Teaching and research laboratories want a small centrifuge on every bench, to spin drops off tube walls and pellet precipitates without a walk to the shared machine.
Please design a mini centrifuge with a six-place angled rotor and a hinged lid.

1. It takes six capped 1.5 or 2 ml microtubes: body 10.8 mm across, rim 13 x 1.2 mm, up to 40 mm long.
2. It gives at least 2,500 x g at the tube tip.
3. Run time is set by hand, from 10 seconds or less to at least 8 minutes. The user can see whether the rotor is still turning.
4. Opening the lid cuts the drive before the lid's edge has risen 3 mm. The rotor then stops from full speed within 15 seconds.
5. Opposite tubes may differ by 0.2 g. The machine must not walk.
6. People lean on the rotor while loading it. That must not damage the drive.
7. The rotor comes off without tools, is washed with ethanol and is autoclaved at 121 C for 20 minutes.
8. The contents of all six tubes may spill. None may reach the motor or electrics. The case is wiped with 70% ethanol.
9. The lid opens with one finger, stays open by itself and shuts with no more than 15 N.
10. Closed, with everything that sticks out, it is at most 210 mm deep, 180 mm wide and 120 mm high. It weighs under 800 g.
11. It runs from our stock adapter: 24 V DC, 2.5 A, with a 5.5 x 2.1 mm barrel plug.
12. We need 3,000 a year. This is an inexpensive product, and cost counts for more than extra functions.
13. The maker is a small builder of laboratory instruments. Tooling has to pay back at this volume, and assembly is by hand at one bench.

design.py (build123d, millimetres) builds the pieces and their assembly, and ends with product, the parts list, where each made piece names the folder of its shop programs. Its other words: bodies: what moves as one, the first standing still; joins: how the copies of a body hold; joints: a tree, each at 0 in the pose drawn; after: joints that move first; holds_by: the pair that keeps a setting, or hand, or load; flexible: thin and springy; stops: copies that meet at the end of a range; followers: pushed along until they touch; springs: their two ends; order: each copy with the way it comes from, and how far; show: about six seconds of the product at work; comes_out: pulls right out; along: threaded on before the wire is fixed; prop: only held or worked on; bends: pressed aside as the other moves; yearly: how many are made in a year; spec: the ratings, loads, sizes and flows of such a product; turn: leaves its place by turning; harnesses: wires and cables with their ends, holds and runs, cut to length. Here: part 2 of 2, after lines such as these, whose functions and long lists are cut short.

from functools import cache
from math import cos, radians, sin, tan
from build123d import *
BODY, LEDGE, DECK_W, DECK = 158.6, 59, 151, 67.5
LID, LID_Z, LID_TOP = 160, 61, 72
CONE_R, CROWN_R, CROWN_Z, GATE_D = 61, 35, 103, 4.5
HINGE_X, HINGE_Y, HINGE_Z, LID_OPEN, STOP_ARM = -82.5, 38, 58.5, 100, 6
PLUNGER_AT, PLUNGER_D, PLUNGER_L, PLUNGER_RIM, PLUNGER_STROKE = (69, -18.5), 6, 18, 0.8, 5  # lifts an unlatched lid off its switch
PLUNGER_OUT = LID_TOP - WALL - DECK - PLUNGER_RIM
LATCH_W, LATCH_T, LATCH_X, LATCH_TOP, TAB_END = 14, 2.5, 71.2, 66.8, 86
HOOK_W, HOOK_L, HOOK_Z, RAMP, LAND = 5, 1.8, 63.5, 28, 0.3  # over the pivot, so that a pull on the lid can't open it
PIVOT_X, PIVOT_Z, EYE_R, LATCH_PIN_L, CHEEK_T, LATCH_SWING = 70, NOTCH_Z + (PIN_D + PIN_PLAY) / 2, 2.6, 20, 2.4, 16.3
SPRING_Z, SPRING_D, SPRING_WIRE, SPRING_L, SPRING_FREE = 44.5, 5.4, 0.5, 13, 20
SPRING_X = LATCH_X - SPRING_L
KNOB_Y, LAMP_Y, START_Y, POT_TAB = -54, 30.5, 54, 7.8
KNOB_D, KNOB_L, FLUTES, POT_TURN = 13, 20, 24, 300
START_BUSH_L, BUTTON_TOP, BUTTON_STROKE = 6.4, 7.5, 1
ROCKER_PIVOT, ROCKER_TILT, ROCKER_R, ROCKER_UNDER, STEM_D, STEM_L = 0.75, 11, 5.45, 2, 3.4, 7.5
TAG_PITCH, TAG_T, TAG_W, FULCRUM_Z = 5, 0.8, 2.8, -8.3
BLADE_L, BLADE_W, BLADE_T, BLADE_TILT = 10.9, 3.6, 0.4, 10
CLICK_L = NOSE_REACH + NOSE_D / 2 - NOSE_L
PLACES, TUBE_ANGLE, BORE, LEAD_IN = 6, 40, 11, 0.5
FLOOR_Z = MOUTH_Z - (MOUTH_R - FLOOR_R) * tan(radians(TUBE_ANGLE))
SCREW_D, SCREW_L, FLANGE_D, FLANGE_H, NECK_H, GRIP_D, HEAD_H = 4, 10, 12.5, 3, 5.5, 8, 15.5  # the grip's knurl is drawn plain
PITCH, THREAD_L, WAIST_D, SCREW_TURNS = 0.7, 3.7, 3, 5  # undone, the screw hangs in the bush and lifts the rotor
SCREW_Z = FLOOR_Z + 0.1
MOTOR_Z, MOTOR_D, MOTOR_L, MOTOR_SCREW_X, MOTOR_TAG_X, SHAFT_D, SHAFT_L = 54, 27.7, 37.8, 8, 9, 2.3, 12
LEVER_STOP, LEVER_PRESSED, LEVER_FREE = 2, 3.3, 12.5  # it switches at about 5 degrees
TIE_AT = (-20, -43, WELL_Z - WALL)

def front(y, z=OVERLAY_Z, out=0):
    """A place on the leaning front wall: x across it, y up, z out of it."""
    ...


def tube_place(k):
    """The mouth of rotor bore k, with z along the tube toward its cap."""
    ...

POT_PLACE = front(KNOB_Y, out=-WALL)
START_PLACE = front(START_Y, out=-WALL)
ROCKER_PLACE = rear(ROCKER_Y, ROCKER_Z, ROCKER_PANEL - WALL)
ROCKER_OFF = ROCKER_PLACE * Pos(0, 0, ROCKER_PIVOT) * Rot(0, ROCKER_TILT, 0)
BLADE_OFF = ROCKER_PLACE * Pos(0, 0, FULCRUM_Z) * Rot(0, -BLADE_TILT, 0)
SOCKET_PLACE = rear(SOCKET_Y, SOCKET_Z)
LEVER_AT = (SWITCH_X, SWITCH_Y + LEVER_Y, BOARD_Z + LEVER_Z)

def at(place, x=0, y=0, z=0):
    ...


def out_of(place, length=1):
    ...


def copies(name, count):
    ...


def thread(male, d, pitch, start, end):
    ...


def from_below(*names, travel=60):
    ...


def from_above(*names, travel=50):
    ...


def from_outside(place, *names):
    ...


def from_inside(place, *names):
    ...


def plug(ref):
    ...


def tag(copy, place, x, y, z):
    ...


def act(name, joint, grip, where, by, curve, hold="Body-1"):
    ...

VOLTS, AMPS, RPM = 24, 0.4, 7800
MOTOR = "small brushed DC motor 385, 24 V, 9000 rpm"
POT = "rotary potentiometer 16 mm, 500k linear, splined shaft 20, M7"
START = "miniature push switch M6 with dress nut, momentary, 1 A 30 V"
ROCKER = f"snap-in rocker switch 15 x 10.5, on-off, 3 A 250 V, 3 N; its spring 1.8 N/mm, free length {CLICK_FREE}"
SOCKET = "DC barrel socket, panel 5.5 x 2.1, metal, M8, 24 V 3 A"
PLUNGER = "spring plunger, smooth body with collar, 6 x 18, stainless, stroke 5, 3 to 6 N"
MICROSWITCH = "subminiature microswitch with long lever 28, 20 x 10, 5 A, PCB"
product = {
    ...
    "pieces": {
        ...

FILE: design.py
        "Motor": {"bought": MOTOR, "material": "steel", "finish": "zinc steel", "grams": 75,
                  "threads": [thread(False, 2.5, 0.45, [x, 0, 0], [x, 0, -3]) for x in (-MOTOR_SCREW_X, MOTOR_SCREW_X)]},
        "Motor shaft": {"bought": MOTOR, "material": "steel", "finish": "steel", "grams": 0.5},
        "Potentiometer": {"bought": POT, "material": "zinc steel", "finish": "zinc steel", "grams": 6.5, "threads": [thread(True, 7, 0.75, [0, 0, 1], [0, 0, 7])]},
        "Potentiometer shaft": {"bought": POT, "material": "aluminium", "finish": "aluminium", "grams": 1.6},
        "Potentiometer nut": {"bought": POT, "material": "brass", "finish": "nickel", "grams": 0.8, "threads": [thread(False, 7, 0.75, [0, 0, 0], [0, 0, 2.5])]},
        "Start switch": {"bought": START, "material": "brass", "finish": "nickel", "grams": 4, "threads": [thread(True, 6, 0.75, [0, 0, 1], [0, 0, START_BUSH_L])]},
        "Start button": {"bought": START, "material": "pa66", "finish": "white plastic", "grams": 0.1},
        "Start bezel": {"bought": START, "material": "brass", "finish": "chrome", "grams": 1.3, "threads": [thread(False, 6, 0.75, [0, 0, 0], [0, 0, 3])]},
        "Power switch": {"bought": ROCKER, "material": "pa66", "finish": "black plastic", "grams": 1.4},
        "Power rocker": {"bought": ROCKER, "material": "pa66", "finish": "black plastic", "grams": 0.5},
        "Rocker spring": {"bought": ROCKER, "material": "spring steel", "finish": "steel", "grams": 0.03},
        "Rocker plunger": {"bought": ROCKER, "material": "pa66", "finish": "white plastic", "grams": 0.013},
        "Contact blade": {"bought": ROCKER, "material": "brass", "finish": "silver", "grams": 0.13},
        "Power socket": {"bought": SOCKET, "material": "brass", "finish": "nickel", "grams": 3, "threads": [thread(True, 8, 0.75, [0, 0, 0], [0, 0, -10])]},
        "Socket nut": {"bought": SOCKET, "material": "brass", "finish": "nickel", "grams": 0.7, "threads": [thread(False, 8, 0.75, [0, 0, 0], [0, 0, 2.2])]},
        "Lid switch": {"bought": MICROSWITCH, "material": "pbt", "finish": "black plastic", "grams": 1.6},
        "Switch lever": {"bought": MICROSWITCH, "material": "stainless steel 301", "finish": "stainless steel", "grams": 0.25},
        "Lamp": {"bought": "LED 5 mm red, 2 V 20 mA, bent leads", "material": "epoxy", "finish": "#7a0a14 plastic", "grams": 0.3},
        "Tube": {"bought": "microtube 1.5 ml with snap cap, filled", "material": "PP", "finish": "clear", "grams": 2.5, "prop": True},
        "Plunger": {"bought": PLUNGER, "material": "stainless steel 303", "finish": "stainless steel", "grams": 1.8},
        "Plunger pin": {"bought": PLUNGER, "material": "acetal (POM)", "finish": "white plastic", "grams": 0.2},
        "Hinge pin": {"bought": "hinge pin 2.5 x 24, knurled at one end, stainless", "material": "stainless steel 303", "finish": "stainless steel", "grams": 0.93},
        "Latch pin": {"bought": "hinge pin 2.5 x 20, knurled in the middle, stainless", "material": "stainless steel 303", "finish": "stainless steel", "grams": 0.78},
        "Case screw": {"bought": "TAPPING 2.9x9.5"},
        "Mount screw": {"bought": "TAPPING 2.9x9.5"},
        "Board screw": {"bought": "TAPPING 2.2x6.5"},
        "Switch screw": {"bought": "TAPPING 2.2x9.5"},
        "Motor screw": {"bought": "ISO7045 M2.5x5"},
        "Disc spring": {"bought": "disc spring DIN 2093 A, 8 x 4.2 x 0.4, stainless, 195 N", "material": "stainless spring steel 301", "finish": "stainless steel", "grams": 0.11, "flexible": True},
        "Washer": {"bought": "penny washer M3, 12 x 1, zinc steel", "material": "steel", "finish": "zinc steel", "grams": 0.82},
        "Tie mount": {"bought": "self-adhesive cable tie mount 12.5 x 12.5", "material": "pa66", "finish": "white plastic", "grams": 0.3},
        "Foot": {"bought": "FOOT 10x2"},
        "Bumper": {"bought": "FOOT 8x2.2"},
    },
    "bodies": {
        "frame": ["Body-1"],
        "lid": ["Lid-1", "Switch screw-1", *copies("Bumper", 2), *copies("Hinge pin", 2)],
        "latch": ["Latch-1", "Latch pin-1"],
        "plunger": ["Plunger pin-1"],
        "spindle": ["Motor shaft-1", "Hub-1"],
        "rotor": ["Rotor-1", "Rotor bush-1", "Disc spring-1"],
        "rotor screw": ["Rotor screw-1"],
        "front tube": ["Tube-1"],
        "rear tube": ["Tube-2"],
        "knob": ["Timer knob-1", "Potentiometer shaft-1"],
        "button": ["Start button-1"],
        "rocker": ["Power rocker-1", "Rocker spring-1"],
        "rocker plunger": ["Rocker plunger-1"],
        "blade": ["Contact blade-1"],
        "lever": ["Switch lever-1"],
    },
    "joins": [
        ["Overlay-1", "Body-1", "glue"], ["Tie mount-1", "Body-1", "glue"], ["Power switch-1", "Body-1", "snap"],
        ["Timer knob-1", "Potentiometer shaft-1", "press"], ["Lid switch-1", "Timer board-1", "solder"], ["Lamp-1", "Timer board-1", "solder"],
        *[[c, "Base-1", "glue"] for c in copies("Foot", 4)], *[[c, "Lid-1", "glue"] for c in copies("Bumper", 2)],
        *[[c, "Lid-1", "press"] for c in copies("Hinge pin", 2)], ["Latch pin-1", "Latch-1", "press"], ["Plunger-1", "Body-1", "press"],
        ["Hub-1", "Motor shaft-1", "press"], ["Rotor bush-1", "Rotor-1", "press"],
        *[[c, "Motor-1", "glue"] for c in copies("Motor screw", 2)],  # thread locker
    ],
    "joints": [
        {"name": "latch", "type": "hinge", "on": "frame", "moves": "latch", "at": [PIVOT_X, 0, PIVOT_Z], "axis": [0, 1, 0], "range": [0, LATCH_SWING]},
        {"name": "lid", "type": "hinge", "on": "frame", "moves": "lid", "at": [HINGE_X, 0, HINGE_Z], "axis": [0, -1, 0], "range": [0, LID_OPEN],
         "after": {"latch": LATCH_SWING}, "holds_by": "hand"},  # open, it leans past upright; shutting, it cams the latch back by itself
        {"name": "spin", "type": "hinge", "on": "frame", "moves": "spindle", "at": [0, 0, MOTOR_Z], "axis": [0, 0, 1]},
        {"name": "rotor screw", "type": "screw", "on": "spindle", "moves": "rotor screw", "at": [0, 0, SCREW_Z], "axis": [0, 0, 1], "pitch": PITCH, "range": [0, SCREW_TURNS * 360],
         "comes_out": True, "after": {"latch": LATCH_SWING, "lid": LID_OPEN}},
        {"name": "rotor lift", "type": "slide", "on": "spindle", "moves": "rotor", "at": [0, 0, FLOOR_Z], "axis": [0, 0, 1], "range": [0, 30],
         "comes_out": True, "holds_by": ["Rotor screw-1", "Disc spring-1"], "after": {"latch": LATCH_SWING, "lid": LID_OPEN, "rotor screw": SCREW_TURNS * 360}},
        *[{"name": name, "type": "slide", "on": "rotor", "moves": name, "at": at(tube_place(k)), "axis": out_of(tube_place(k)), "range": [0, 40],
           "comes_out": True, "after": {"latch": LATCH_SWING, "lid": LID_OPEN}} for name, k in (("front tube", 0), ("rear tube", PLACES // 2))],
        {"name": "timer", "type": "hinge", "on": "frame", "moves": "knob", "at": at(POT_PLACE), "axis": out_of(POT_PLACE, -1), "range": [-POT_TURN / 2, POT_TURN / 2]},
        {"name": "start", "type": "slide", "on": "frame", "moves": "button", "at": at(START_PLACE), "axis": out_of(START_PLACE, -1), "range": [0, BUTTON_STROKE]},
        {"name": "power", "type": "hinge", "on": "frame", "moves": "rocker", "at": at(ROCKER_OFF), "axis": list(-Plane(ROCKER_OFF).y_dir), "range": [0, 2 * ROCKER_TILT]},
        {"name": "click", "type": "slide", "on": "rocker", "moves": "rocker plunger", "at": at(ROCKER_OFF, z=-CLICK_L), "axis": out_of(ROCKER_OFF), "range": [0, 0.5]},
        {"name": "contact", "type": "hinge", "on": "frame", "moves": "blade", "at": at(BLADE_OFF), "axis": list(Plane(BLADE_OFF).y_dir), "range": [0, 2 * BLADE_TILT]},
        {"name": "interlock", "type": "hinge", "on": "frame", "moves": "lever", "at": LEVER_AT, "axis": [1, 0, 0], "range": [LEVER_STOP - LEVER_PRESSED, LEVER_FREE - LEVER_PRESSED]},
        {"name": "plunger", "type": "slide", "on": "frame", "moves": "plunger", "at": [*PLUNGER_AT, DECK], "axis": [0, 0, 1], "range": [-PLUNGER_OUT, PLUNGER_STROKE - PLUNGER_OUT]},
    ],
    "stops": [{"joint": "lid", "at": LID_OPEN, "between": ["Lid-1", "Body-1"]}, {"joint": "latch", "at": 0, "between": ["Latch-1", "Body-1"]},
              {"joint": "latch", "at": LATCH_SWING, "between": ["Latch-1", "Body-1"]}, {"joint": "rotor lift", "at": 0, "between": ["Rotor bush-1", "Hub-1"]},
              *[{"joint": "power", "at": a, "between": ["Power rocker-1", "Power switch-1"]} for a in (0, 2 * ROCKER_TILT)],
              *[{"joint": "contact", "at": a, "between": ["Contact blade-1", "Power switch-1"]} for a in (0, 2 * BLADE_TILT)],
              *[{"joint": name, "at": 0, "between": [c, "Rotor-1"]} for name, c in (("front tube", "Tube-1"), ("rear tube", "Tube-2"))]],
    "followers": [{"joint": "interlock", "between": ["Switch lever-1", "Switch screw-1"], "toward": 1}, {"joint": "plunger", "between": ["Plunger pin-1", "Lid-1"], "toward": 1},
                  {"joint": "click", "between": ["Rocker plunger-1", "Contact blade-1"], "toward": -1}, {"joint": "contact", "between": ["Contact blade-1", "Rocker plunger-1"], "toward": 1}],
    "bends": [[c, "Body-1"] for c in copies("Bumper", 2)],
    "springs": [{"copy": "Latch spring-1", "from": ["frame", [SPRING_X, 0, SPRING_Z]], "to": ["latch", [SPRING_X + SPRING_L, 0, SPRING_Z]]},
                {"copy": "Rocker spring-1", "from": ["rocker", at(ROCKER_OFF)], "to": ["rocker plunger", at(ROCKER_OFF, z=-CLICK_L)]}],
    "order": [
        {"put": ["Body-1"]},
        from_outside(front(0), "Overlay-1"),
        {"put": ["Latch-1"], "path": [[-0.3, 0, 0], [0, 0, 50]]},
        {"put": ["Latch pin-1"], "path": [[0, LATCH_PIN_L + 1, 0], [0, 0, -50]]},
        from_above("Plunger-1", "Plunger pin-1"),
        from_below("Latch spring-1", "Tie mount-1"),
        from_inside(POT_PLACE, "Potentiometer-1", "Potentiometer shaft-1"),
        from_inside(START_PLACE, "Start switch-1", "Start button-1"),
        from_outside(front(0), "Potentiometer nut-1", "Start bezel-1"),
        from_outside(SOCKET_PLACE, "Power socket-1", "Power switch-1", "Power rocker-1", "Rocker spring-1", "Rocker plunger-1", "Contact blade-1"),
        from_inside(SOCKET_PLACE, "Socket nut-1"),
        {"group": "drive", "steps": [{"put": ["Motor-1", "Motor shaft-1"]}, from_above("Hub-1"),  # pressed to a gauge, with the shaft's other end on an anvil
                                     from_above("Motor plate-1"), from_above(*copies("Motor screw", 2)), from_above(*copies("Isolator", 3)), from_below(*copies("Isolator", 6)[3:])]},
        from_below("@drive"),
        from_below(*copies("Washer", 3)),
        from_below(*copies("Mount screw", 3)),
        {"group": "board", "steps": [{"put": ["Timer board-1"]}, from_below("Lamp-1"), from_above("Lid switch-1", "Switch lever-1")]},
        {"put": ["@board"], "path": [[-2.6, 0, 0], [0, 0, -50]]},
        from_below(*copies("Board screw", 4)),
        from_below("Base-1"),
        from_below(*copies("Case screw", 4), *copies("Foot", 4)),
        from_outside(front(0), "Timer knob-1"),
        {"group": "rotor", "steps": [{"put": ["Rotor-1"]}, from_below("Rotor bush-1"), from_above("Disc spring-1"), from_above("Rotor screw-1")]},
        from_above("@rotor"),
        *[{"put": [c], "from": out_of(tube_place(k)), "travel": 60} for c, k in (("Tube-1", 0), ("Tube-2", PLACES // 2))],
        {"group": "lid", "steps": [{"put": ["Lid-1"]}, from_below("Switch screw-1", *copies("Bumper", 2))]},
        {"put": ["@lid"], "turn": {"at": [PIVOT_X, 0, HOOK_Z], "axis": [0, 1, 0], "angle": 0.5}, "path": [[0.2 - HOOK_L, 0, 0], [0, 0, 50]]},  # its staple is slid under the hook
        *[{"put": [c], "from": [0, y, 0], "travel": 40} for c, y in (("Hinge pin-1", -1), ("Hinge pin-2", 1))],
    ],
    "harnesses": [
        {"name": "Power", "after": "Board screw-1",
         "ends": {"plug": plug("J1"), "sleeve": tag("Power socket-1", SOCKET_PLACE, 0, -2.5, -14), "switched": tag("Power switch-1", ROCKER_PLACE, 0, 0, -16.5)},
         "holds": {"tie": {"tie": "Tie mount-1", "at": at(Pos(TIE_AT), z=-5.4), "along": [1, 0, 0]}},
         "runs": [["plug", 70, "tie"], ["tie", 70, "sleeve"], ["tie", 55, "switched"]],
         "wires": [["VIN", "switched.1", "plug.1", "AWG22 red", AMPS], ["GND", "sleeve.1", "plug.2", "AWG22 black", AMPS]]},
        {"name": "Switch link", "after": "Board screw-1",
         "ends": {"pin": tag("Power socket-1", SOCKET_PLACE, 0, 2.5, -14), "live": tag("Power switch-1", ROCKER_PLACE, TAG_PITCH, 0, -16.5)},
         "runs": [["pin", 40, "live"]],
         "wires": [["DC_IN", "pin.1", "live.1", "AWG22 red", AMPS]]},
        {"name": "Motor leads", "after": "Board screw-1",
         "ends": {"plug": plug("J2"), **{name: tag("Motor-1", Pos(x, 0, MOTOR_Z - MOTOR_L - 4) * Rot(90, 0, 0), 0, 0, -1.4) for name, x in (("plus", MOTOR_TAG_X), ("minus", -MOTOR_TAG_X))}},
         "runs": [["plug", 50, "plus"], ["plug", 65, "minus"]],
         "wires": [["MOTOR", "plug.1", "plus.1", "AWG22 red", AMPS], ["RETURN", "plug.3", "minus.1", "AWG22 black", AMPS]]},
        {"name": "Timer leads", "after": "Board screw-1",
         "ends": {"plug": plug("J3"), **{name: tag("Potentiometer-1", POT_PLACE, 16.5, y, -3.8) for name, y in (("end", -5), ("wiper", 0))}},
         "runs": [["plug", 45, "end"], ["plug", 45, "wiper"]],
         "wires": [["POT", "plug.1", "end.1", "AWG26 yellow", 0.01], ["TIME", "plug.2", "wiper.1", "AWG26 orange", 0.01]]},
        {"name": "Start leads", "after": "Board screw-1",
         "ends": {"plug": plug("J4"), **{name: tag("Start switch-1", START_PLACE, 0, y, -13.5) for name, y in (("upper", 2.4), ("lower", -2.4))}},
         "runs": [["plug", 50, "upper"], ["plug", 50, "lower"]],
         "wires": [["TRIG", "plug.1", "upper.1", "AWG26 blue", 0.01], ["GND", "plug.2", "lower.1", "AWG26 black", 0.01]]},
    ],
    "show": [
        {"move": {"latch": LATCH_SWING}, "seconds": 0.3},
        {"move": {"lid": LID_OPEN}, "seconds": 1},
        {"move": {"spin": 360}, "seconds": 1.5},
        {"move": {"lid": 0}, "seconds": 1},
        {"move": {"latch": 0, "power": 2 * ROCKER_TILT, "timer": 90}, "seconds": 0.5},
        {"move": {"start": BUTTON_STROKE}, "seconds": 0.2},
        {"light": True, "move": {"start": 0, "spin": 3600}, "seconds": 1.5, "steady": True},
    ],
    "spec": {
        "size": [189, 160, CROWN_Z], "grams": 620, "volts": VOLTS, "watts": VOLTS * AMPS, "rpm": RPM, "rcf": 3300,
        "mates": [["Rotor-1", "tube 1.5 hole"]], "wetted": ["Tube-1", "Tube-2", "Rotor-1"], "meets": ["water", "ethanol", "autoclave"], "range_c": [4, 121],  # of tubes and rotor only
        "acts": [
            act("switch on", "power", "Power rocker-1", at(ROCKER_PLACE, -4, 0, 3.3), ["Rocker spring-1", ["Rocker plunger-1", "Contact blade-1"]],
                [[0, 3], [8.5, 2.2], [11, 0.7], [13.5, -0.7], [21.5, -1.5], [2 * ROCKER_TILT, 3]]),
            act("lid latch", "latch", "Latch-1", [TAB_END - 2, 0, LEDGE], ["Latch spring-1"], [[0, 4.9], [11, 5.8], [LATCH_SWING, 5]]),
            act("open lid", "lid", "Lid-1", [LID / 2 - 0.5, -30, LID_Z], ["weight"], [[1.5, 0.57], [45, 0.34], [80, 0], [LID_OPEN, -0.17]]),
            act("tube into hole", "front tube", "Tube-1", at(tube_place(0), z=2), ["weight"], [[40, -0.015], [0, -0.015]], "Rotor-1"),
            act("shut lid", "lid", "Lid-1", [LID / 2 - 10, 0, LID_TOP], ["weight", "the bought plunger's spring", ["Bumper-1", "Body-1"], ["Bumper-2", "Body-1"], "the latch's hook, cammed back against its spring"],
                [[LID_OPEN, 0.17], [80, 0], [1.5, -0.51], [1.3, 8.5], [0.25, 12], [0.2, 7.5], [0, 6]]),
            act("set time", "timer", "Timer knob-1", at(front(KNOB_Y, out=KNOB_L - 5)), ["grease in the bought potentiometer"], [[-POT_TURN / 2, 10], [-140, 8], [POT_TURN / 2, 8]]),
            act("key press", "start", "Start button-1", at(START_PLACE, z=BUTTON_TOP), ["the bought switch's spring"], [[0, 1.5], [0.8, 3], [BUTTON_STROKE, 4]]),
            act("tube from hole", "front tube", "Tube-1", at(tube_place(0), 6.3), ["weight"], [[0, 0.025], [40, 0.025]], "Rotor-1"),
            act("undo rotor screw", "rotor screw", "Rotor screw-1", [0, 0, SCREW_Z + HEAD_H - 4], [["Rotor screw-1", "Disc spring-1"]], [[0, 150], [30, 95], [75, 5], [SCREW_TURNS * 360, 2]], "Rotor-1"),
            act("lift rotor", "rotor lift", "Rotor screw-1", [0, 0, SCREW_Z + HEAD_H - 4], ["weight"], [[0, 0.65], [30, 0.65]]),
        ],
    },
}
